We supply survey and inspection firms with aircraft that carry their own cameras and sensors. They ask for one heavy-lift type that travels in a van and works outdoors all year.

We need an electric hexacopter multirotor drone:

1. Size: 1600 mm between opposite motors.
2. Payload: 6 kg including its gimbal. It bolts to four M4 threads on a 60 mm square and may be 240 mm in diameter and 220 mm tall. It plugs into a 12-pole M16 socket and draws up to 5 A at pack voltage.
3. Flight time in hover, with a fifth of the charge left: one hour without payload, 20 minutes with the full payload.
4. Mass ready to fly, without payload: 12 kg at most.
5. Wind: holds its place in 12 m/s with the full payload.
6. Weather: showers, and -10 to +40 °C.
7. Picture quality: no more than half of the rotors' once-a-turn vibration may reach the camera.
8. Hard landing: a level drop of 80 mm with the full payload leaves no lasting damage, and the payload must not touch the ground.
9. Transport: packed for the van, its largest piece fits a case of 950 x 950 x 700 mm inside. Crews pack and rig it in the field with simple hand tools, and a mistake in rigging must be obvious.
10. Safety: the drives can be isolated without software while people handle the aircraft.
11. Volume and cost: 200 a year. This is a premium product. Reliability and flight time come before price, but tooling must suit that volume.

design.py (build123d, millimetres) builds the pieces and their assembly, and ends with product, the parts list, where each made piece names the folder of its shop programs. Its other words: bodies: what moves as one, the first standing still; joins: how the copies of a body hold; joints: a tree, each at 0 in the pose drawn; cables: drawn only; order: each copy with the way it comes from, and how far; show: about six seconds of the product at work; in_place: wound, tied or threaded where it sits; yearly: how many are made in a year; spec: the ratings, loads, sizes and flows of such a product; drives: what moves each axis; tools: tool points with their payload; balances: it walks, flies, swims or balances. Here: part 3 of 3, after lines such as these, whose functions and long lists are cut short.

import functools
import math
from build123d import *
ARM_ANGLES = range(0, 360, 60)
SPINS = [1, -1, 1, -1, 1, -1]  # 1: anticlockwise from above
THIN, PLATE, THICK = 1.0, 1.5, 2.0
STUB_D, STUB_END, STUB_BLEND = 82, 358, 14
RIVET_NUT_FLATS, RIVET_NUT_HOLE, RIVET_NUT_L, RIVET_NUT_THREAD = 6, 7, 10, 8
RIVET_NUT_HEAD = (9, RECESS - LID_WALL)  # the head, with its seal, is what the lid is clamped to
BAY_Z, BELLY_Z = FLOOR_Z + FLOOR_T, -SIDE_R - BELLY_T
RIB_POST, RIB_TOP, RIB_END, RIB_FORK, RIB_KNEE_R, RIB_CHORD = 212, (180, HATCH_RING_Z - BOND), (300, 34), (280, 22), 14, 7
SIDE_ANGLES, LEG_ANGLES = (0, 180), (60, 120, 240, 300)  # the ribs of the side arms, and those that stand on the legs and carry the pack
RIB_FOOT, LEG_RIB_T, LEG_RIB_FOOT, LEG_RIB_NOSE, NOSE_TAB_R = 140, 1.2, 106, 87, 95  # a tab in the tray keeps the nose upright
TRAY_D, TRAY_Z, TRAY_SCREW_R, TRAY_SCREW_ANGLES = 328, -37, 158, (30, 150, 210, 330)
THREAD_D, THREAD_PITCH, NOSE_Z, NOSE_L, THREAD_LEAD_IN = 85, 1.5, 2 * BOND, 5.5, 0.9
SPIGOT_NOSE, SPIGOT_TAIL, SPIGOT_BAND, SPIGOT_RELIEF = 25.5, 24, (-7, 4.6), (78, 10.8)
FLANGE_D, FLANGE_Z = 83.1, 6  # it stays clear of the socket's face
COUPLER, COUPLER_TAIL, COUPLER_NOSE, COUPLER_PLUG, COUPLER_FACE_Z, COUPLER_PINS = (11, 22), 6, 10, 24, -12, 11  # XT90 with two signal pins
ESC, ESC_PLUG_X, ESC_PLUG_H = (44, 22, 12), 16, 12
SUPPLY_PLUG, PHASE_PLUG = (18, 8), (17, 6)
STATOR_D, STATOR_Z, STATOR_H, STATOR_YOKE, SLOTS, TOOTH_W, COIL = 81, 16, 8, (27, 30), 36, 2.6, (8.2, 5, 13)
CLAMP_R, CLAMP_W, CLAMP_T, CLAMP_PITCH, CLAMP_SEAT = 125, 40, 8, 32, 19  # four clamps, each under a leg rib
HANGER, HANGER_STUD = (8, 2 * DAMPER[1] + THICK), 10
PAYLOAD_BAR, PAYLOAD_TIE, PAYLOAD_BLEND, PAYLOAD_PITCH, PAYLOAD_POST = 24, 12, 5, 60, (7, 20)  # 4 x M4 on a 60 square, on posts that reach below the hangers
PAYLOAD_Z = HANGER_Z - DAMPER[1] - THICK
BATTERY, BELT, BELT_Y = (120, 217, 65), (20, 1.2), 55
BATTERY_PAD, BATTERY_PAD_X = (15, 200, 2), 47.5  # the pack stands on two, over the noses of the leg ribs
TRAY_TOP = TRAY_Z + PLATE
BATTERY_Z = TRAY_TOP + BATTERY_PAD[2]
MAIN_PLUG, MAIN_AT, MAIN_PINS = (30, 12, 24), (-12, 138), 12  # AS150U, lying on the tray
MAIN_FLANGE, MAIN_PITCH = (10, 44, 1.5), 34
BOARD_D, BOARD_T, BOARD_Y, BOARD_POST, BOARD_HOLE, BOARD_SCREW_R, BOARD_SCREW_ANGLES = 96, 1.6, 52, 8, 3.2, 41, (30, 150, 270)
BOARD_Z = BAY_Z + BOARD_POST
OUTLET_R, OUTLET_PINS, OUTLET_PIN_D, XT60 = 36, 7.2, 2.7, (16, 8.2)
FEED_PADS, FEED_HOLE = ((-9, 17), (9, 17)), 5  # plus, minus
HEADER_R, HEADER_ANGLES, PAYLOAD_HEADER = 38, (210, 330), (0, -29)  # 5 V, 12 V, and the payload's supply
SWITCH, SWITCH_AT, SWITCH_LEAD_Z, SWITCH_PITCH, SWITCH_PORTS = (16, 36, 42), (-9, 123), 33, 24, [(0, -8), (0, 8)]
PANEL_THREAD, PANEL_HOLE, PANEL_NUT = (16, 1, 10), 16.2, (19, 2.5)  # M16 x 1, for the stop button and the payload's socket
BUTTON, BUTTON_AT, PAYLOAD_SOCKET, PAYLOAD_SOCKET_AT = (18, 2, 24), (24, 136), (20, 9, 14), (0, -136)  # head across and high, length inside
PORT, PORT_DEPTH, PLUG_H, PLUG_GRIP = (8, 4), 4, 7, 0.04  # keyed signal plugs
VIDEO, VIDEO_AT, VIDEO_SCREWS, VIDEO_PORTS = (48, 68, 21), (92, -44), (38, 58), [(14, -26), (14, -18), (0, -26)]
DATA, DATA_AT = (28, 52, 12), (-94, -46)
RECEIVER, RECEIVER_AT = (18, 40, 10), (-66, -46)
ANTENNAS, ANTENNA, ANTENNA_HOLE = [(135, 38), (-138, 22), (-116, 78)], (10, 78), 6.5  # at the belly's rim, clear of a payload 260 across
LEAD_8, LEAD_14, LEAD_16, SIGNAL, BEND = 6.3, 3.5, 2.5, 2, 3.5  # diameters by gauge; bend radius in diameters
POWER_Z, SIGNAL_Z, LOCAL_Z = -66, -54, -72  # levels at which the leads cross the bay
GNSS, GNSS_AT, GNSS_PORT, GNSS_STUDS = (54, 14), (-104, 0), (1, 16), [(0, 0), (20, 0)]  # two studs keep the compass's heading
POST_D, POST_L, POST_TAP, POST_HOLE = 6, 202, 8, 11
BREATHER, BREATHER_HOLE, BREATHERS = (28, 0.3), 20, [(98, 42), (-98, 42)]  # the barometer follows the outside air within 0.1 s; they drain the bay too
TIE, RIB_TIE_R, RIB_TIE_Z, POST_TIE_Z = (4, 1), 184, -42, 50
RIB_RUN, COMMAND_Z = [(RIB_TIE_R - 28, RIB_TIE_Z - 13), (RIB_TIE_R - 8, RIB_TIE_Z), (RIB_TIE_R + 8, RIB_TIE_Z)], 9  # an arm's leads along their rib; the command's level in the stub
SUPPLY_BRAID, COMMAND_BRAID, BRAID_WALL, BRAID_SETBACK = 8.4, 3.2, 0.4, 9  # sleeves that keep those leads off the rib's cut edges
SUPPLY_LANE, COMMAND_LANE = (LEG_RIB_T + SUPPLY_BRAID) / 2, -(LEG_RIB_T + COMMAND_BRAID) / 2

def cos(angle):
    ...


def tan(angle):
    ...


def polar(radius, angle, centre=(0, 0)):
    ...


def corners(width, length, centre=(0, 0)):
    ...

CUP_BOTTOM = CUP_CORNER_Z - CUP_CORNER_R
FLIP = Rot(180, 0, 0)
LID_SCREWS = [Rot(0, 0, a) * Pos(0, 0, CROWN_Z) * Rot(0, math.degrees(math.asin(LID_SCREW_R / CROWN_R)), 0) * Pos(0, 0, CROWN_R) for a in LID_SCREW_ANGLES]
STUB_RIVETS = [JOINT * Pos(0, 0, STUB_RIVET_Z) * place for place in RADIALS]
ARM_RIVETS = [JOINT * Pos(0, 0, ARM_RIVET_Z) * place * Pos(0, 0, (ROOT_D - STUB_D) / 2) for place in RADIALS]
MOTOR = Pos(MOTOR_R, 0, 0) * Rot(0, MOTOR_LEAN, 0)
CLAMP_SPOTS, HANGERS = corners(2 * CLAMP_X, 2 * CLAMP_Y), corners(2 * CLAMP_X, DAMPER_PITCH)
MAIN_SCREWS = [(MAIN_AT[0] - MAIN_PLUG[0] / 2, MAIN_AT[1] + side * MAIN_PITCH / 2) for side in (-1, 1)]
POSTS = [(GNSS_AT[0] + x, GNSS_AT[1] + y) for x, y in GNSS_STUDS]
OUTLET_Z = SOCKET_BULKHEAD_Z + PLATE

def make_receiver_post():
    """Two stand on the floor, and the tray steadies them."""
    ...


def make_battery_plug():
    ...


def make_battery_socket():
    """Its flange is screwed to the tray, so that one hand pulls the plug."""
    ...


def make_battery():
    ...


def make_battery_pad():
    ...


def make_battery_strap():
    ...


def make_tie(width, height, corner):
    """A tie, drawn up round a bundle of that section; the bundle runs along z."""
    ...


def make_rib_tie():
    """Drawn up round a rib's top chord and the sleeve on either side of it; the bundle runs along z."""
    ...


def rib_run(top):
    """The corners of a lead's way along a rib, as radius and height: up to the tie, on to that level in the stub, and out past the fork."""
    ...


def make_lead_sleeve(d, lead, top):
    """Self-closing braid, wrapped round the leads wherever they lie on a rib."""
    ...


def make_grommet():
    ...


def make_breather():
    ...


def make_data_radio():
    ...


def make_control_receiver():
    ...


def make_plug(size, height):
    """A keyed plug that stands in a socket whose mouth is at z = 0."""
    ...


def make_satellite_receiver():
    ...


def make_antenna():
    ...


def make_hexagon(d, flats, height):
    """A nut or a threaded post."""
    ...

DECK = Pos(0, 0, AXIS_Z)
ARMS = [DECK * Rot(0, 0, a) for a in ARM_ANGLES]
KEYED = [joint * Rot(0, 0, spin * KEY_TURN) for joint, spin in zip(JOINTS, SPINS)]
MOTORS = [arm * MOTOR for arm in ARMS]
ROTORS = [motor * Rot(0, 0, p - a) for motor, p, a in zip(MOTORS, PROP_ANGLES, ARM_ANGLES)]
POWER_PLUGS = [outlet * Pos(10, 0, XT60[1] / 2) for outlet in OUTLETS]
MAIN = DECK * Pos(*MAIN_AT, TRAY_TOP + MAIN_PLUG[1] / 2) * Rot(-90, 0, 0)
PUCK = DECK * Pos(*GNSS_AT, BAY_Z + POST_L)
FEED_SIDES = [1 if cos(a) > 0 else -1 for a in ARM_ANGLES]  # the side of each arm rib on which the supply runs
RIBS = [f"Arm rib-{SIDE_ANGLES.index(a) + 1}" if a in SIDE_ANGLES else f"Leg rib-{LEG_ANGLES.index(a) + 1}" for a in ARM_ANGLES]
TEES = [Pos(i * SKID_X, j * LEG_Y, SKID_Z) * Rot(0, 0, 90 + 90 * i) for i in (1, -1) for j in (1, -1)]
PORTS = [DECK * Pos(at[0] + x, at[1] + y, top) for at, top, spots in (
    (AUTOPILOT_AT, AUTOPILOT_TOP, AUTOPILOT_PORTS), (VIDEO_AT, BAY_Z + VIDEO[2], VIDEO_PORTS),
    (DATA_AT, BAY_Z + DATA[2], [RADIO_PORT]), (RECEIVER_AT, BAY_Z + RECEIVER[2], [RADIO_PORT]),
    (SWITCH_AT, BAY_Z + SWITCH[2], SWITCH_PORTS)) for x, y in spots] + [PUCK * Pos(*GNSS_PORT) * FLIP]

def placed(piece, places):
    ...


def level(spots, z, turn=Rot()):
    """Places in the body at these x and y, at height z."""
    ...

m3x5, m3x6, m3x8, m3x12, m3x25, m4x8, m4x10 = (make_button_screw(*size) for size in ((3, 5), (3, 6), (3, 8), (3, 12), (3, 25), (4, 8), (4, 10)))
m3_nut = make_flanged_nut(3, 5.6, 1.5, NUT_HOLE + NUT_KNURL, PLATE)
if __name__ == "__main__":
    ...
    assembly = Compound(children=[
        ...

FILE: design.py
        *placed(m3x8, level(corners(*VIDEO_SCREWS, VIDEO_AT), BELLY_Z, FLIP)),  # Video screw
        DECK * Pos(*DATA_AT, BAY_Z) * make_data_radio(),  # Data radio-1
        DECK * Pos(*RECEIVER_AT, BAY_Z) * make_control_receiver(),  # Control receiver-1
        *placed(make_plug(PORT, PLUG_H), PORTS),  # Signal plug
        *placed(make_antenna(), level(ANTENNAS, BELLY_Z)),  # Antenna
        *placed(make_hexagon(6, 10, 3), level(ANTENNAS, BAY_Z)),  # Antenna nut
        *placed(make_breather(), level(BREATHERS, BAY_Z)),  # Breather
        *placed(make_receiver_post(), level(POSTS, BAY_Z)),  # Receiver post
        *placed(m3x8, level(POSTS, BELLY_Z, FLIP)),  # Receiver screw
        *placed(make_grommet(), level(POSTS, TRAY_Z)),  # Grommet
        PUCK * make_satellite_receiver(),  # Satellite receiver-1
        *placed(make_battery_pad(), level([(-BATTERY_PAD_X, 0), (BATTERY_PAD_X, 0)], TRAY_TOP)),  # Battery pad
        DECK * Pos(0, 0, BATTERY_Z) * make_battery(),  # Battery-1
        *placed(make_battery_strap(), level([(0, -BELT_Y), (0, BELT_Y)], BATTERY_Z)),  # Battery strap
        MAIN * make_battery_socket(),  # Battery socket-1
        MAIN * make_battery_plug(),  # Battery plug-1
        *placed(m3_nut, level(MAIN_SCREWS, TRAY_Z, FLIP)),  # Socket nut
        *placed(m3x5, level(MAIN_SCREWS, TRAY_TOP + MAIN_FLANGE[2])),  # Socket screw
        DECK * Pos(GNSS_AT[0], GNSS_AT[1] + SIGNAL / 2, POST_TIE_Z) * make_tie(POST_D, POST_D + SIGNAL, POST_D / 2 - 0.1),  # Post tie-1
        *placed(make_lead_sleeve(SUPPLY_BRAID, LEAD_14, 0), [arm * Pos(0, side * SUPPLY_LANE, 0) for arm, side in zip(ARMS, FEED_SIDES)]),  # Supply sleeve
        *placed(make_lead_sleeve(COMMAND_BRAID, SIGNAL, COMMAND_Z), [arm * Pos(0, side * COMMAND_LANE, 0) for arm, side in zip(ARMS, FEED_SIDES)]),  # Command sleeve
        *placed(make_rib_tie(), [arm * Pos(RIB_TIE_R, 0, RIB_TIE_Z) * Rot(0 if side > 0 else 180, 90, 0) for arm, side in zip(ARMS, FEED_SIDES)]),  # Rib tie
    ])


# ---- Product


def copies(piece, *numbers):
    return [f"{piece}-{n}" for n in numbers]


def upto(piece, count, first=1):
    return copies(piece, *range(first, first + count))


def share(piece, k, count, before=0):
    """The copies of a piece that belong to arm k, which has so many of them."""
    return upto(piece, count, before + (k - 1) * count + 1)


def spot(frame, x=0, y=0, z=0):
    return [round(v, 3) for v in (frame * Pos(x, y, z)).position]


def way(frame, x, y, z):
    return [round(v, 6) for v in ((frame * Pos(x, y, z)).position - frame.position).normalized()]


def put(names, source=None, travel=None):
    step = {"put": [names] if isinstance(names, str) else names}
    return step | {"from": list(source), "travel": travel} if source else step


def made(folder, material, finish):
    return {"folder": folder, "material": material, "finish": finish}


def bought(name, material, finish, grams, **more):
    return {"bought": name, "material": material, "finish": finish, "grams": grams, **more}


def thread(male, d, pitch, start, end):
    return {"male": male, "d": d, "pitch": pitch, "from": list(start), "to": list(end)}


def cable(d, colour, frame, *route):
    """A lead along the straight runs of its route, in that frame, bent round each corner."""
    route = [Vector(point) for point in route]
    runs = [(b - a).normalized() for a, b in zip(route, route[1:])]
    stations = [(route[0], runs[0])]
    for corner, before, after in zip(route[1:], runs, runs[1:]):
        setback = BEND * d * tan(before.get_angle(after) / 2)
        stations += [(corner - before * setback, before), (corner + after * setback, after)]
    return {"d": d, "finish": f"{colour} rubber", "through": [["frame", spot(frame, *point), way(frame, *run)] for point, run in [*stations, (route[-1], runs[-1])]]}


UP, DOWN, NUMBERS = (0, 0, 1), (0, 0, -1), range(1, 7)
WHITE, CARBON, BLACK = "white paint", "#202124 plastic", "black anodised"
LAMINATE, ALUMINIUM, SHEET_ALLOY, STRONG_ALLOY = "phenolic laminate", "aluminium 6061-T6", "aluminium 5052-H32", "aluminium 7075-T6"


def handed(piece, k):
    """The copy on arm k of a piece that comes in two hands."""
    return f"{piece} {'CCW' if SPINS[k - 1] > 0 else 'CW'}-{(k + 1) // 2}"


def arm_joins(k):
    lower, upper = f"Lower arm shell-{k}", f"Upper arm shell-{k}"
    bonds = [("Seam strap", "Lower shell-1"), ("Seam strap", "Upper shell-1"), ("Wall rib", "Lower shell-1"), ("Wall rib", "Hatch ring-1"),
             ("Arm socket", "Lower shell-1"), ("Arm socket", "Upper shell-1"), ("Arm socket", f"Socket bulkhead-{k}"),
             ("Arm spigot", lower), ("Arm spigot", upper), ("Motor seat", lower), ("Motor brace", upper), ("Motor brace", f"Motor seat-{k}"),
             ("Speed controller", f"Heat plate-{k}"), ("Stator", f"Motor base-{k}"), ("Magnet ring", handed("Motor bell", k))]
    return [
        *([f"{piece}-{k}", other, "glue"] for piece, other in bonds),
        *([RIBS[k - 1], other, "glue"] for other in ("Lower shell-1", "Upper shell-1", "Floor plate-1", "Hatch ring-1", f"Tray rail-{1 if cos(ARM_ANGLES[k - 1]) > 0 else 2}")),
        *([strap, skin, "glue"] for strap in share("Arm strap", k, 2) for skin in (lower, upper)),
        *([nut, f"Socket bulkhead-{k}", "press"] for nut in share("Bulkhead nut", k, 2)),
        [f"Key pin-{k}", f"Arm spigot-{k}", "press"], [f"Motor shaft-{k}", handed("Motor bell", k), "press"],
        *([limiter, f"Motor seat-{k}", "press"] for limiter in share("Compression limiter", k, 4)),
        *([ring, f"Motor base-{k}", "press"] for ring in share("Bearing outer ring", k, 2)),
        *([ring, f"Motor shaft-{k}", "glue"] for ring in share("Bearing inner ring", k, 2)),  # retaining compound, which sets under the wave washer's preload
        [f"Outlet-{k}", "Distribution board-1", "solder"], *([f"Rib tie-{k}", held, "tie"] for held in (RIBS[k - 1], f"Supply sleeve-{k}", f"Command sleeve-{k}")),
        # A plug is held by its sprung contacts or its latch, and comes off by hand
        [f"Power plug-{k}", f"Outlet-{k}", "press"], [f"Arm plug-{k}", f"Arm outlet-{k}", "press"],
        *([f"{plug} plug-{k}", f"Speed controller-{k}", "press"] for plug in ("Supply", "Phase")),
    ]


def rivet_steps(k, places, before):
    return [put(name, way(ARMS[k - 1] * place, *UP), 10) for name, place in zip(share("Joint rivet", k, 2, before), places)]


def socket_steps(k):
    out, inward = way(ARMS[k - 1], 1, 0, 0), way(ARMS[k - 1], -1, 0, 0)
    return [
        {"group": f"socket wall {k}", "steps": [put(f"Socket bulkhead-{k}"), put(share("Bulkhead nut", k, 2), inward, 5)]},
        {"group": f"socket {k}", "steps": [put(f"Arm socket-{k}"), put(f"@socket wall {k}", out, 50)]},
        put(f"@socket {k}", out, 50), *rivet_steps(k, STUB_RIVETS, 0),
    ]


def outlet_steps(k):
    out = way(ARMS[k - 1], 1, 0, 0)
    return [put(f"Arm outlet-{k}", out, 55), put(share("Plug screw", k, 2), out, 50), put(f"Power plug-{k}", way(POWER_PLUGS[k - 1], 1, 0, 0), 10)]

def arm_steps(k):
    arm, motor, (lower, upper) = ARMS[k - 1], MOTORS[k - 1], zip(share("Bearing outer ring", k, 2), share("Bearing inner ring", k, 2))
    out, inward, up, down = way(arm, 1, 0, 0), way(arm, -1, 0, 0), way(motor, *UP), way(motor, *DOWN)
    radial = way(KEYED[k - 1], 1, 0, 0)
    slide = [[round(length * v, 4) for v in move] for length, move in ((0.2, up), (20, way(motor, 1, 0, 0)), (40, up))]
    return [
        {"group": f"bell {k}", "steps": [put(handed("Motor bell", k)), put(f"Motor shaft-{k}", up, 40), put(f"Magnet ring-{k}", down, 35)]},
        {"group": f"motor {k}", "steps": [
            put(f"Motor base-{k}"), put(list(lower), down, 10), put(list(upper), up, 10), put([f"Stator-{k}", f"Winding-{k}"], up, 20),
            put(f"Wave washer-{k}", up, 10), put(f"@bell {k}", up, 35), put(f"Shim-{k}", down, 10), put(f"Shaft clip-{k}", way(ROTORS[k - 1], -1, 0, 0), 60)]},
        {"group": f"skin {k}", "steps": [put(f"Lower arm shell-{k}"), *(put(strap, UP, 15) for strap in share("Arm strap", k, 2)), put(f"Upper arm shell-{k}", UP, 15)]},
        {"group": f"spigot {k}", "steps": [put(f"Arm spigot-{k}"), put(f"Key pin-{k}", radial, 15), put(f"O-ring-{k}", inward, 30)]},
        {"group": f"controller {k}", "steps": [put(f"Heat plate-{k}"), put(f"Speed controller-{k}", up, 15), put([f"Supply plug-{k}", f"Phase plug-{k}"], up, 10)]},
        {"group": f"arm {k}", "steps": [
            put(f"@skin {k}"), put(f"Joint ring-{k}", inward, 15), put(f"@spigot {k}", inward, 30) | {"aside": {f"Joint ring-{k}": [SPIGOT_TAIL * v for v in out]}},
            *rivet_steps(k, ARM_RIVETS, 12), put(f"Motor seat-{k}", up, 80), {"put": [f"Motor brace-{k}"], "path": slide},
            put(share("Compression limiter", k, 4), down, 50), put(f"@motor {k}", up, 45), put(share("Motor screw", k, 4), down, 60),
            # The two plugs are on the leads, whose slack lets them out under the cup to meet the controller
            put(f"@controller {k}", down, 30), put(share("Plate screw", k, 3), down, 20)]},
        put(f"Arm plug-{k}", out, 25), put(f"@arm {k}", out, 45), put(f"Lock screw-{k}", radial, 10),
    ]


def propeller_steps(k):
    up = way(MOTORS[k - 1], *UP)
    return [put(handed("Propeller", k), up, 30), put(f"Propeller plate-{k}", up, 15), put(share("Propeller screw", k, 4), up, 25)]


def on_arch(piece, k):
    """The two copies of a piece on the rear (1) or front (2) arch."""
    return copies(piece, 3 - k, 5 - k)


def bridge_step(k):
    """A bridge is passed through its rib's window from the middle of the bay, and lowered over the chord."""
    return {"put": [f"Saddle bridge-{k}"], "path": [[0, 0, RIB_CHORD], [0, math.copysign(CLAMP_PITCH, -CLAMP_SPOTS[k - 1][1]), 0], [0, 0, 210]]}


def arch_steps(k):
    return [{"group": f"arch {k}", "steps": [put(f"Leg arch-{k}"), *({"put": [bush], "along": f"Leg arch-{k}"} for bush in on_arch("Leg bush", k))]},
            put(f"@arch {k}", DOWN, 30), put(on_arch("Leg cap", k), DOWN, 15), put(share("Cap screw", 3 - k, 2) + share("Cap screw", 5 - k, 2), DOWN, 30)]


def skid_steps(k):
    tees, caps = share("Skid tee", k, 2), share("Skid cap", k, 2)
    return [
        {"group": f"skid {k}", "steps": [put(f"Skid-{k}"), put(tees[0], (0, 1, 0), 290), put(tees[1], (0, -1, 0), 290), put(caps[0], (0, -1, 0), 20), put(caps[1], (0, 1, 0), 20)]},
        put(f"@skid {k}", DOWN, 35), put(share("Tee screw", k, 2), way(TEES[2 * k - 1], 1, 0, 0), 10),
    ]


def port(number, frame=DECK):
    """The top of a signal plug, in that frame."""
    return tuple((frame.inverse() * PORTS[number - 1] * Pos(0, 0, PLUG_H - PORT_DEPTH)).position)


def at_level(point, z):
    return (point[0], point[1], z)


def battery_leads():
    """From the pack to its plug in a loop, which lets the plug be pulled; from the socket over the tray's rear edge to the board, the plus through the main switch."""
    leads, (x, y), z, pad_z, low_z = [], MAIN_AT, TRAY_TOP + MAIN_PLUG[1] / 2, BOARD_Z + BOARD_T, BAY_Z + SWITCH_LEAD_Z
    rear, front = ((SWITCH_AT[0], SWITCH_AT[1] + side * SWITCH[1] / 2, low_z) for side in (1, -1))
    plus, minus = ((u, BOARD_Y + v, pad_z) for u, v in FEED_PADS)
    for colour, pin, drop, ending in (("red", -MAIN_PINS / 2, 182, [(plus[0], 160, low_z), rear]), ("black", MAIN_PINS / 2, 196, [(minus[0], 182, low_z), at_level(minus, low_z), minus])):
        lane, left, terminal, top = y + pin, x - MAIN_PLUG[0] - 30 + pin, -16 - pin, z + 46
        leads += [cable(LEAD_8, colour, DECK, (terminal, BATTERY[1] / 2, top), (terminal, lane, top), (95, lane, top), (95, lane, z), (x + MAIN_PLUG[0], lane, z)),
                  cable(LEAD_8, colour, DECK, (x - MAIN_PLUG[0], lane, z), (left, lane, z), (left, drop, z), (left, drop, -78), *ending)]
    sense, sense_z = (minus[0] - 5.5, *minus[1:]), BAY_Z + 20
    return [*leads, cable(LEAD_8, "red", DECK, front, at_level(plus, low_z), plus),
            cable(SIGNAL, "black", DECK, (front[0] + 4, front[1], sense_z), (front[0] + 4, front[1] - 10, sense_z), at_level(sense, sense_z), sense)]


def arm_leads(k):
    """The supply runs to the stub on one side of the arm rib and the command on the other, each in its sleeve; then on to the controller and the motor."""
    arm, side = ARMS[k - 1], FEED_SIDES[k - 1]
    x, y, z = (arm.inverse() * POWER_PLUGS[k - 1] * Pos(16, 0, 0)).position
    outlet, plug = STUB_END + OUTLET_Z - COUPLER_TAIL, STUB_END + COUPLER_FACE_Z + COUPLER_PLUG
    lug_z, command, leads = CUP_BOTTOM + ESC[2] + ESC_PLUG_H - PORT_DEPTH, port(COMMAND_PORTS[k - 1], arm), []

    def along_rib(lane, rise, pin, top, end):
        return *((u - rise / 3, lane, v + rise) for u, v in rib_run(top)), (308, pin, end), (outlet, pin, end)

    for colour, pole in (("black", -1), ("red", 1)):
        lane, rise = y + pole * OUTLET_PINS / 2, -side * pole * LEAD_14
        leads.append(cable(LEAD_14, colour, arm, (x, lane, z), (x + 8, lane, z), (x + 36, lane, POWER_Z + rise),
                           *along_rib(side * SUPPLY_LANE, rise / 2, pole * COUPLER_PINS / 2, 0, 0)))
    leads.append(cable(SIGNAL, "white", arm, command, at_level(command, SIGNAL_Z), (RIB_FOOT, -side * 8, SIGNAL_Z), *along_rib(side * COMMAND_LANE, 0, 0, COMMAND_Z, 3.5)))
    for d, colour, pin, rise in ((LEAD_14, "black", -COUPLER_PINS / 2, 0), (LEAD_14, "red", COUPLER_PINS / 2, 0), (SIGNAL, "white", 0, 3.5)):
        slack = [(u, pin, v) for u, v in ((395, rise), (395, 30), (421, 30), (421, -29), (447, -29), (447, 25), (473, 25), (473, 0))]
        leads.append(cable(d, colour, arm, (plug, pin, rise), *slack, *(spot(MOTOR, -u, pin, v) for u, v in ((70, 0), (ESC_PLUG_X, 0), (ESC_PLUG_X, lug_z)))))
    for colour, n in (("blue", -1), ("yellow", 0), ("red", 1)):
        coil, pin, height = (*polar(STATOR_YOKE[1] + 3, 60 - n * 360 / SLOTS), STATOR_Z + (STATOR_H - COIL[2]) / 2), n * PHASE_PLUG[0] / 3, 2.5 * n - 1.7
        leads.append(cable(LEAD_16, colour, MOTORS[k - 1], (ESC_PLUG_X, pin, lug_z), (ESC_PLUG_X, pin, height), (44, pin, height), (44, 26, height), at_level(coil, height), coil))
    return leads


def bay_leads():
    five, twelve = (at_level(polar(HEADER_R, a, (0, BOARD_Y)), BOARD_Z + BOARD_T) for a in HEADER_ANGLES)
    button, supply = (*BUTTON_AT, BELLY_Z + BUTTON[2]), (PAYLOAD_HEADER[0], BOARD_Y + PAYLOAD_HEADER[1], BOARD_Z + BOARD_T)
    power, control, picture = ((*polar(4, a, PAYLOAD_SOCKET_AT), BELLY_Z + PAYLOAD_SOCKET[2]) for a in (210, 90, 330))
    links = [(five, port(12), LOCAL_Z), (twelve, port(15), SIGNAL_Z + 5), (port(2), port(14), SIGNAL_Z + 5), (port(8), port(17), SIGNAL_Z + 5), (port(9), port(18), LOCAL_Z),
             (port(19), port(6), SIGNAL_Z + 5), (button, port(20), SIGNAL_Z + 5), (control, port(13), LOCAL_Z)]
    leads = [cable(SIGNAL, "black", DECK, a, at_level(a, z), at_level(b, z), b) for a, b, z in links]
    past_nose = (*polar(LEG_RIB_NOSE - 15, LEG_ANGLES[-1]), SIGNAL_Z + 9)
    leads.append(cable(SIGNAL, "black", DECK, picture, at_level(picture, past_nose[2]), past_nose, at_level(port(16), past_nose[2]), port(16)))
    leads.append(cable(LEAD_14, "red", DECK, supply, at_level(supply, POWER_Z), at_level(power, POWER_Z), power))
    puck, beside = port(21), (GNSS_AT[0], GNSS_AT[1] + (POST_D + SIGNAL) / 2)
    leads.append(cable(SIGNAL, "black", DECK, puck, at_level(puck, 85), at_level(beside, POST_TIE_Z + 8), at_level(beside, POST_TIE_Z - 8), at_level(puck, 0),
                       at_level(puck, SIGNAL_Z + 9), at_level(port(3), SIGNAL_Z + 9), port(3)))
    for (x, y), size, (u, v) in zip((VIDEO_AT, DATA_AT, RECEIVER_AT), (VIDEO, DATA, RECEIVER), ANTENNAS):
        jack, arch = (x, y + size[1] / 2 + 4, BAY_Z + size[2] / 2), BAY_Z + 18
        leads.append(cable(SIGNAL, "brown", DECK, jack, (x, jack[1] + 6, jack[2]), (x, jack[1] + 22, arch), (u, v, arch), (u, v, BELLY_Z + 10)))
    return leads


BROACHING_NUT = bought("knurled broaching nut M3 for laminate", "stainless steel 303", "stainless steel", 0.3, threads=[thread(False, 3, 0.5, (0, 0, 1.5), (0, 0, -PLATE))])
PANEL_MOUNT = {"threads": [thread(True, *PANEL_THREAD[:2], (0, 0, 0), (0, 0, PANEL_THREAD[2]))]}
COMMAND_PORTS = (4, 5, 11, 10, 7, 1)
CABLES = [*battery_leads(), *(lead for k in NUMBERS for lead in arm_leads(k)), *bay_leads()]

product = {
    "name": "Hexacopter, 1600 mm shell body",
    "yearly": 200,
    "balances": True,
    "pieces": {
        "Lower shell": made("lower_shell", SHEET_ALLOY, WHITE),
        "Upper shell": made("upper_shell", SHEET_ALLOY, WHITE),
        "Lid": made("lid", "PC", WHITE),
        "Lid collar": made("lid_collar", "PC", "white plastic"),
        "Seam strap": made("seam_strap", SHEET_ALLOY, "aluminium"),
        "Hatch ring": made("hatch_ring", SHEET_ALLOY, "aluminium"),
        "Nut plate": made("nut_plate", SHEET_ALLOY, "aluminium"),
        "Lower arm shell": made("lower_arm_shell", SHEET_ALLOY, WHITE),
        "Upper arm shell": made("upper_arm_shell", SHEET_ALLOY, WHITE),
        "Arm strap": made("arm_strap", SHEET_ALLOY, "aluminium"),
        "Floor plate": made("floor_plate", LAMINATE, CARBON),
        "Belly plate": made("belly_plate", LAMINATE, CARBON),
        "Arm rib": made("arm_rib", STRONG_ALLOY, BLACK),
        "Leg rib": made("leg_rib", STRONG_ALLOY, BLACK),
        "Wall rib": made("wall_rib", LAMINATE, CARBON),
        "Tray rail": made("tray_rail", LAMINATE, CARBON),
        "Battery tray": made("battery_tray", LAMINATE, CARBON),
        "Payload plate": made("payload_plate", STRONG_ALLOY, BLACK),
        "Socket bulkhead": made("socket_bulkhead", LAMINATE, CARBON),
        "Motor brace": made("motor_brace", LAMINATE, CARBON),
        "Arm socket": made("arm_socket", ALUMINIUM, "aluminium") | {"threads": [thread(True, THREAD_D, THREAD_PITCH, (0, 0, NOSE_Z), (0, 0, NOSE_L - THREAD_LEAD_IN))]},
        "Arm spigot": made("arm_spigot", ALUMINIUM, "aluminium"),
        "Joint ring": made("joint_ring", ALUMINIUM, WHITE) | {"threads": [thread(False, THREAD_D, THREAD_PITCH, (0, 0, 0), (0, 0, FLANGE_Z))]},
        "Motor seat": made("motor_seat", "PA6-GF30", CARBON),
        "Heat plate": made("heat_plate", SHEET_ALLOY, "aluminium"),
        "Motor base": made("motor_base", ALUMINIUM, BLACK),
        "Motor bell CCW": made("motor_bell_ccw", STRONG_ALLOY, "aluminium"),
        "Motor bell CW": made("motor_bell_cw", STRONG_ALLOY, "aluminium"),
        "Motor shaft": made("motor_shaft", "stainless steel 420", "stainless steel"),
        "Propeller plate": made("propeller_plate", SHEET_ALLOY, BLACK),
        "Leg arch": made("leg_arch", STRONG_ALLOY, BLACK),
        "Leg saddle": made("leg_saddle", ALUMINIUM, BLACK),
        "Leg cap": made("leg_cap", ALUMINIUM, BLACK),
        "Saddle bridge": made("saddle_bridge", ALUMINIUM, BLACK),
        "Skid": made("skid", STRONG_ALLOY, BLACK),
        "Skid tee": made("skid_tee", ALUMINIUM, BLACK),
        "Receiver post": made("receiver_post", ALUMINIUM, BLACK),
        "Foam pad": made("foam_pad", "foam", "grey foam"),
        "Distribution board": made("distribution_board", "FR4", "black"),
        "Propeller CCW": bought("balanced carbon propeller 29 x 9.5 inch, anticlockwise, 10 pilot, 4 x M3 on 23", "carbon fibre", "#26282d plastic", 97),
        "Propeller CW": bought("balanced carbon propeller 29 x 9.5 inch, clockwise, 10 pilot, drilled to order with 4 x M3 on 27", "carbon fibre", "#26282d plastic", 97),
        "Stator": bought("wound stator 8108, 36 slots, 170 rpm/V, 22.2 V 32 A", "electrical steel M270-35A", "blackened steel", 62),
        "Winding": bought("wound stator 8108, 36 slots, 170 rpm/V, 22.2 V 32 A", "copper", "copper", 45),
        "Magnet ring": bought("magnet rotor for 8108 motor, 42 poles", "mild steel S235", "blackened steel", 60),
        "Bearing outer ring": {"bought": "BEARING 6801"},
        "Bearing inner ring": {"bought": "BEARING 6801"},
        "Shim": bought("shim washer 12 x 15 x 0.5, picked from a set of 0.3 to 1.0 in steps of 0.1", "stainless steel 304", "stainless steel", 0.3),
        "Wave washer": bought("wave washer 12 x 15 for bearing preload, 20 N at 0.6", "stainless spring steel 301", "stainless steel", 0.1, flexible=True),
        "Shaft clip": {"bought": "DIN6799 10"},
        "Compression limiter": bought("flanged knurled compression limiter for M4, 6 x 3", ALUMINIUM, "aluminium", 0.2),
        "Speed controller": bought("brushless speed controller 6S 60 A, potted", "aluminium 6061-T6", BLACK, 30),
        "Flight controller": bought("flight controller with inertial unit and barometer, 5 V 3 W", "aluminium 6061-T6", "aluminium", 46),
        "Video link": bought("video transmitter 12 V 8 W with fan", "aluminium 6061-T6", "aluminium", 70)
        | {"threads": [thread(False, 3, 0.5, (x, y, 0), (x, y, 7)) for x, y in corners(*VIDEO_SCREWS)]},
        "Data radio": bought("telemetry radio 900 MHz, 5 V 1 W", "ABS", "dark grey plastic", 20),
        "Control receiver": bought("control receiver 2.4 GHz, 5 V 0.3 W", "ABS", "black plastic", 10),
        "Satellite receiver": bought("GNSS receiver with compass, 5 V 0.5 W", "ABS", "white plastic", 35)
        | {"threads": [thread(True, 3, 0.5, (x, y, 0), (x, y, -6)) for x, y in GNSS_STUDS]},
        "Antenna": bought("rubber antenna on sealed SMA bulkhead jack", "ABS", "black plastic", 8) | {"threads": [thread(True, 6, 0.75, (0, 0, 0), (0, 0, 10))]},
        "Antenna nut": {"bought": "ISO4035 M6x0.75"},
        "Main switch": bought("solid-state anti-spark main switch 6S 200 A with Hall current sensor, potted", ALUMINIUM, BLACK, 55)
        | {"threads": [thread(False, 3, 0.5, (0, y, 0), (0, y, 7)) for y in (-SWITCH_PITCH / 2, SWITCH_PITCH / 2)]},
        "Stop button": bought("sealed latching push button 16 mm with ring light, 24 V", ALUMINIUM, "red plastic", 9) | PANEL_MOUNT,
        "Payload socket": bought("sealed 12-pole panel socket M16, 7 A", "PA6", "black plastic", 8) | PANEL_MOUNT,
        "Panel nut": bought("panel nut M16 x 1, 19 across flats", "brass C360", "nickel", 2) | {"threads": [thread(False, *PANEL_THREAD[:2], (0, 0, 0), (0, 0, PANEL_NUT[1]))]},
        "Battery": bought("lithium polymer pack 6S 22.2 V 30 Ah 25C with 200 A slow fuse, protection board and thermistor", "PVC", "#33373d plastic", 3500),
        "Battery pad": bought("self-adhesive microcellular polyurethane damping strip 15 x 2, 0.4 N/mm3", "foam", "black foam", 1.8),
        "Battery strap": bought("hook-and-loop strap 20 x 450 with buckle", "fabric", "red fabric", 7),
        "Battery plug": bought("AS150U anti-spark plug, 280 A peak", "PA6", "black plastic", 16),
        "Battery socket": bought("AS150U socket with flange, 280 A peak", "PA6", "black plastic", 17),
        "Outlet": bought("XT60PW board socket, 60 A", "PA6", "yellow plastic", 4),
        "Power plug": bought("XT60 plug, 60 A", "PA6", "yellow plastic", 3.5),
        "Arm outlet": bought("XT90 2+2 panel socket, 90 A", "PA6", "yellow plastic", 8),
        "Arm plug": bought("XT90 2+2 cable plug, 90 A", "PA6", "yellow plastic", 7),
        "Supply plug": bought("keyed plug with two power and two signal poles, 60 A", "PA6", "yellow plastic", 3),
        "Phase plug": bought("keyed three-pole plug, 60 A", "PA6", "yellow plastic", 2.5),
        "Signal plug": bought("keyed signal plug, 1.25 pitch", "PA6", "white plastic", 0.2),
        "Board post": bought("aluminium standoff M3 x 8, tapped through", ALUMINIUM, "aluminium", 0.4)
        | {"threads": [thread(False, 3, 0.5, (0, 0, 0), (0, 0, BOARD_POST))]},
        "Damper": bought("hollow silicone ball damper 18 x 12, 8 bore, 10 N/mm", "silicone", "black rubber", 2),
        "Hanger": bought("round aluminium standoff M4, 8 x 26, male and female", ALUMINIUM, BLACK, 3.5)
        | {"threads": [thread(True, 4, 0.7, (0, 0, 0), (0, 0, HANGER_STUD)), thread(False, 4, 0.7, (0, 0, -HANGER[1]), (0, 0, HANGER_STUD - HANGER[1]))]},
        "Hanger washer": bought("large washer M4 x 18", ALUMINIUM, BLACK, 1),
        "Payload post": bought("aluminium standoff M4 x 20, tapped through", ALUMINIUM, BLACK, 1.6) | {"threads": [thread(False, 4, 0.7, (0, 0, 0), (0, 0, PAYLOAD_POST[1]))]},
        "Leg bush": bought("flanged rubber clamp bush for 15 mm tube, 19 seat, 70 Shore A", "rubber EPDM", "black rubber", 2),
        "Skid cap": bought("rubber end cap for 16 mm tube", "rubber EPDM", "black rubber", 1.5),
        "Post tie": bought("hook-and-loop tie 4 x 100", "fabric", "black fabric", 0.3),
        "Rib tie": bought("hook-and-loop tie 4 x 100", "fabric", "black fabric", 0.3),
        "Supply sleeve": bought("self-closing braided polyester sleeve for an 8 bundle, 135 long", "fabric", "black fabric", 0.8),
        "Command sleeve": bought("self-closing braided polyester sleeve for a 3 bundle, 140 long", "fabric", "black fabric", 0.3),
        "Grommet": bought("rubber grommet, 6 bore, for a 9 hole in 1.5 sheet", "rubber EPDM", "black rubber", 0.5),
        "Breather": bought("self-adhesive polyester gauze vent 28, 20 open, 100 Pa s/m", "PET", "white plastic", 0.1),
        "Lid seal": bought("EPDM edge trim for 1 mm sheet with hollow sponge bulb 6", "foam", "black foam", 23),
        "Lid nut": bought("closed-end hexagon rivet nut M4 with under-head seal", "aluminium 5052-H32", "aluminium", 0.8)
        | {"threads": [thread(False, 4, 0.7, (0, 0, RIVET_NUT_HEAD[1]), (0, 0, -RIVET_NUT_THREAD))]},
        "Lid washer": bought("finishing washer 5.5 x 12", "aluminium 6061-T6", BLACK, 0.3),
        "O-ring": {"bought": "ORING 76x1", "material": "rubber EPDM"},
        "Joint rivet": {"bought": "RIVET 2.4x1.7", "material": "aluminium 5052-H32", "finish": WHITE},  # solid, set wet with epoxy
        "Tray nut": BROACHING_NUT,
        "Bulkhead nut": BROACHING_NUT,
        "Socket nut": BROACHING_NUT,
        "Key pin": {"bought": "ISO2338 3x6"},
        "Lid screw": {"bought": "ISO7380 M4x8", "finish": "blackened steel"},
        "Lock screw": {"bought": "ISO4026 M2.5x5", "finish": "stainless steel"},
        # Each screw from here on that runs in metal has a patch of thread locker, which also seals those that pass through the belly
        "Plug screw": {"bought": "ISO7380 M3x5"},
        "Tray screw": {"bought": "ISO7380 M3x5"},
        "Post screw": {"bought": "ISO7380 M3x6"},
        "Board screw": {"bought": "ISO7380 M3x5"},
        "Video screw": {"bought": "ISO7380 M3x8"},
        "Cap screw": {"bought": "ISO7380 M3x25"},
        "Propeller screw": {"bought": "ISO7380 M3x12", "finish": "stainless steel"},
        "Damper screw": {"bought": "ISO7380 M4x8"},
        "Payload screw": {"bought": "ISO7380 M4x8"},
        "Motor screw": {"bought": "ISO7380 M4x10"},
        "Receiver screw": {"bought": "ISO7380 M3x8"},
        "Switch screw": {"bought": "ISO7380 M3x8"},
        "Socket screw": {"bought": "ISO7380 M3x5"},
        "Tee screw": {"bought": "ISO4026 M3x3", "finish": "blackened steel"},
        "Plate screw": {"bought": "TAPPING 2.9x9.5"},
    },
    "bodies": {"frame": ["Lower shell-1"]} | {f"rotor {k}": [
        handed("Motor bell", k), *(f"{piece}-{k}" for piece in ("Magnet ring", "Motor shaft", "Wave washer", "Shim", "Shaft clip", "Propeller plate")),
        handed("Propeller", k), *share("Bearing inner ring", k, 2), *share("Propeller screw", k, 4)] for k in NUMBERS},
    "joints": [{"name": f"rotor {k}", "type": "hinge", "on": "frame", "moves": f"rotor {k}", "at": spot(MOTORS[k - 1], z=STATOR_Z), "axis": way(MOTORS[k - 1], *UP)} for k in NUMBERS],
    "drives": [{"joint": f"rotor {k}", "by": [f"Stator-{k}", f"Magnet ring-{k}"], "rated": 1.0, "peak": 1.8, "speed": 18000, "brake": False} for k in NUMBERS],
    "tools": [{"on": "Payload plate-1", "at": spot(DECK, z=PAYLOAD_Z - PAYLOAD_POST[1]), "payload_kg": 6}],  # with its gimbal
    "joins": [
        ["Upper shell-1", "Lower shell-1", "glue"], ["Floor plate-1", "Lower shell-1", "glue"], ["Belly plate-1", "Lower shell-1", "glue"], ["Lid collar-1", "Lid-1", "glue"],
        *(join for k in NUMBERS for join in arm_joins(k)),
        ["Hatch ring-1", "Upper shell-1", "glue"], ["Lid seal-1", "Upper shell-1", "glue"],
        *(join for k in (1, 2, 3) for join in ([f"Nut plate-{k}", "Upper shell-1", "glue"], [f"Lid nut-{k}", f"Nut plate-{k}", "crimp"], [f"Lid washer-{k}", "Lid-1", "glue"])),
        *([nut, f"Tray rail-{1 if cos(a) > 0 else 2}", "press"] for nut, a in zip(upto("Tray nut", 4), TRAY_SCREW_ANGLES)),
        *([nut, "Battery tray-1", "press"] for nut in upto("Socket nut", 2)),
        *([saddle, "Belly plate-1", "glue"] for saddle in upto("Leg saddle", 2)), *([bridge, "Floor plate-1", "glue"] for bridge in upto("Saddle bridge", 4)),
        *([bush, f"Leg arch-{k}", "glue"] for k in (1, 2) for bush in on_arch("Leg bush", k)),
        *([half, f"Leg bush-{k}", "clamp"] for k in (1, 2, 3, 4) for half in (f"Leg saddle-{(k + 1) // 2}", f"Leg cap-{k}")),
        *([tee, f"Skid-{k}", "glue"] for k in (1, 2) for tee in share("Skid tee", k, 2)),
        *([cap, f"Skid-{k}", "press"] for k in (1, 2) for cap in share("Skid cap", k, 2)),
        # Self-adhesive or on double-sided tape, which peels off
        *([unit, "Floor plate-1", "glue"] for unit in ("Foam pad-1", "Data radio-1", "Control receiver-1", *upto("Breather", 2))),
        ["Flight controller-1", "Foam pad-1", "glue"], *([pad, "Battery tray-1", "glue"] for pad in upto("Battery pad", 2)),
        # Plugs, as at the arms
        ["Battery plug-1", "Battery socket-1", "press"],
        *([plug, unit, "press"] for plug, unit in zip(upto("Signal plug", len(PORTS)), [
            *["Flight controller-1"] * 13, *["Video link-1"] * 3, "Data radio-1", "Control receiver-1", *["Main switch-1"] * 2, "Satellite receiver-1"])),
        *([strap, held, "tie"] for strap in upto("Battery strap", 2) for held in ("Battery-1", "Battery tray-1")),
        ["Post tie-1", "Receiver post-1", "tie"],
    ],
    # Supply: the pack gives 22.2 V through its fuse, its anti-spark plug, two 8 AWG leads and the main switch to the board: 33 A in hover, 198 A for seconds.
    # Rotors 1 to 6: board outlet (XT60, 32 A peak), 14 AWG pair, arm plug (XT90), supply plug, speed controller (60 A), phase plug, three 16 AWG leads, stator.
    #   Each controller takes its command from the flight controller over a twisted pair through the arm plug; no encoder, no brake.
    # 5 V, 3 A, from the board, fused, with the pack's voltage on a third core: flight controller, and through it the main switch's current sensor, satellite receiver, data radio, control receiver.
    # 12 V, 3 A, from the board, fused: video link and its fan. Each radio has a coaxial lead to its antenna.
    # Payload socket: 22.2 V, 5 A, from the board, fused; a control lead from the flight controller. The gimbal brings its own lead.
    # The XH and VH plugs at the board and the SMA plugs are on their leads, and pairs and multi-core leads are drawn as one
    # Stop: the button under the belly works the main switch, which has its own minus lead and needs no software. Off, it cuts every drive; its ring is lit while they are live.
    #   Plug, lid, arms and propellers are handled with it off. In flight, the motor-stop command or a lost signal cuts each speed controller.
    "cables": CABLES,
    "order": [
        put("Lower shell-1"), put("Floor plate-1", UP, 120), put(RIBS, UP, 220), put(upto("Wall rib", 6), UP, 200), *(bridge_step(k) for k in (1, 2, 3, 4)),
        *(put(f"Seam strap-{k}", UP, 120) for k in NUMBERS),
        *(step for k, nuts in ((1, (1, 4)), (2, (2, 3))) for step in (
            {"group": f"rail {k}", "steps": [put(f"Tray rail-{k}"), put(copies("Tray nut", *nuts), DOWN, 5)]}, put(f"@rail {k}", UP, 160))),
        {"group": "roof", "steps": [
            put("Upper shell-1"), *(put(f"Nut plate-{k}", way(place, *DOWN), 10) for k, place in enumerate(LID_SCREWS, 1)),
            *(put(f"Lid nut-{k}", way(place, *UP), 15) for k, place in enumerate(LID_SCREWS, 1)), put("Hatch ring-1", DOWN, 100)]},
        put("@roof", UP, 120), put("Belly plate-1", DOWN, 10), put(upto("Leg saddle", 2), DOWN, 15),
        *(step for k in NUMBERS for step in socket_steps(k)),
        put("Main switch-1", UP, 220), put(upto("Switch screw", 2), DOWN, 30),
        *(step for k in (1, 2) for step in arch_steps(k)),
        *(step for k in (1, 2) for step in skid_steps(k)),
        put(upto("Board post", 3), UP, 220), put(upto("Post screw", 3), DOWN, 30),
        put(upto("Hanger washer", 4), DOWN, 10), put(upto("Hanger", 4), DOWN, 30),
        put("Video link-1", UP, 220), put(upto("Video screw", 4), DOWN, 30),
        {"group": "payload mount", "steps": [put("Payload plate-1"), put(upto("Payload post", 4), DOWN, 10), put(upto("Payload screw", 4), UP, 15)]},
        put(upto("Damper", 4), DOWN, 30), put("@payload mount", DOWN, 30), put(upto("Damper", 4, 5), DOWN, 20),
        put(upto("Hanger washer", 4, 5), DOWN, 10), put(upto("Damper screw", 4), DOWN, 20),
        put(["Stop button-1", "Payload socket-1"], DOWN, 30), put(upto("Panel nut", 2), UP, 220),
        put(upto("Antenna", 3), DOWN, 30), put(upto("Antenna nut", 3), UP, 220),
        {"group": "board", "steps": [put("Distribution board-1"), put(upto("Outlet", 6), UP, 10)]},
        put("@board", UP, 220), put(upto("Board screw", 3), UP, 220),
        *(step for k in NUMBERS for step in outlet_steps(k)),
        put(["Foam pad-1", "Data radio-1", "Control receiver-1", *upto("Breather", 2)], UP, 220), put("Flight controller-1", UP, 220), put(upto("Signal plug", 20), UP, 200),
        {"put": upto("Supply sleeve", 6) + upto("Command sleeve", 6), "in_place": "wound"}, {"put": upto("Rib tie", 6), "in_place": "tied"},
        {"group": "tray", "steps": [put("Battery tray-1"), put(upto("Grommet", 2), UP, 10), put(upto("Socket nut", 2), DOWN, 5), put(upto("Battery pad", 2), UP, 10)]},
        put("@tray", UP, 160), put(upto("Tray screw", 4), UP, 160),
        {"group": "mast", "steps": [put("Satellite receiver-1"), put(upto("Receiver post", 2), DOWN, 15)]},
        put("@mast", UP, 240), put(upto("Receiver screw", 2), DOWN, 15), {"put": ["Signal plug-21"], "path": [[0, 0, -10], [0, 30, 0], [0, 0, 70]]},
        put("Battery socket-1", UP, 160), put(upto("Socket screw", 2), UP, 160), {"put": ["Post tie-1"], "in_place": "tied"},
        {"put": ["Lid seal-1"], "in_place": "wound"}, put("Battery-1", UP, 160), {"put": upto("Battery strap", 2), "in_place": "threaded"},
        {"group": "lid", "steps": [put("Lid-1"), put("Lid collar-1", DOWN, 30),
                                   *(put(f"Lid washer-{k}", way(place, *UP), 10) for k, place in enumerate(LID_SCREWS, 1))]},
        *(step for k in NUMBERS for step in arm_steps(k)),
        *(step for k in NUMBERS for step in propeller_steps(k)),
        {"put": ["Battery plug-1"], "path": [[16, 0, 0], [0, 0, 160]]}, put("@lid", UP, 60),
        *(put(f"Lid screw-{k}", way(place, *UP), 20) for k, place in enumerate(LID_SCREWS, 1)),
    ],
    "show": [
        {"move": {f"rotor {k}": SPINS[k - 1] * turns[k - 1] * 360 for k in NUMBERS}, "seconds": seconds, "steady": True}
        for turns, seconds in (([1] * 6, 1.5), ([4] * 6, 1.5), ([8, 7, 8, 7, 8, 7], 1.5), ([12, 12, 13, 11, 11, 10], 1.5))],
    "spec": {"grams": 9100, "volts": 22.2, "watts": 730, "mates": [["Payload plate-1", "holes 60"]],  # mass: 5.5 kg empty and a 3.6 kg pack, an estimate
             "loads": [{"on": "Motor bell CCW-1", "newtons": 53, "way": [0, 0, 1]}, {"on": "Payload plate-1", "newtons": 60, "way": [0, 0, -1]}]},
}
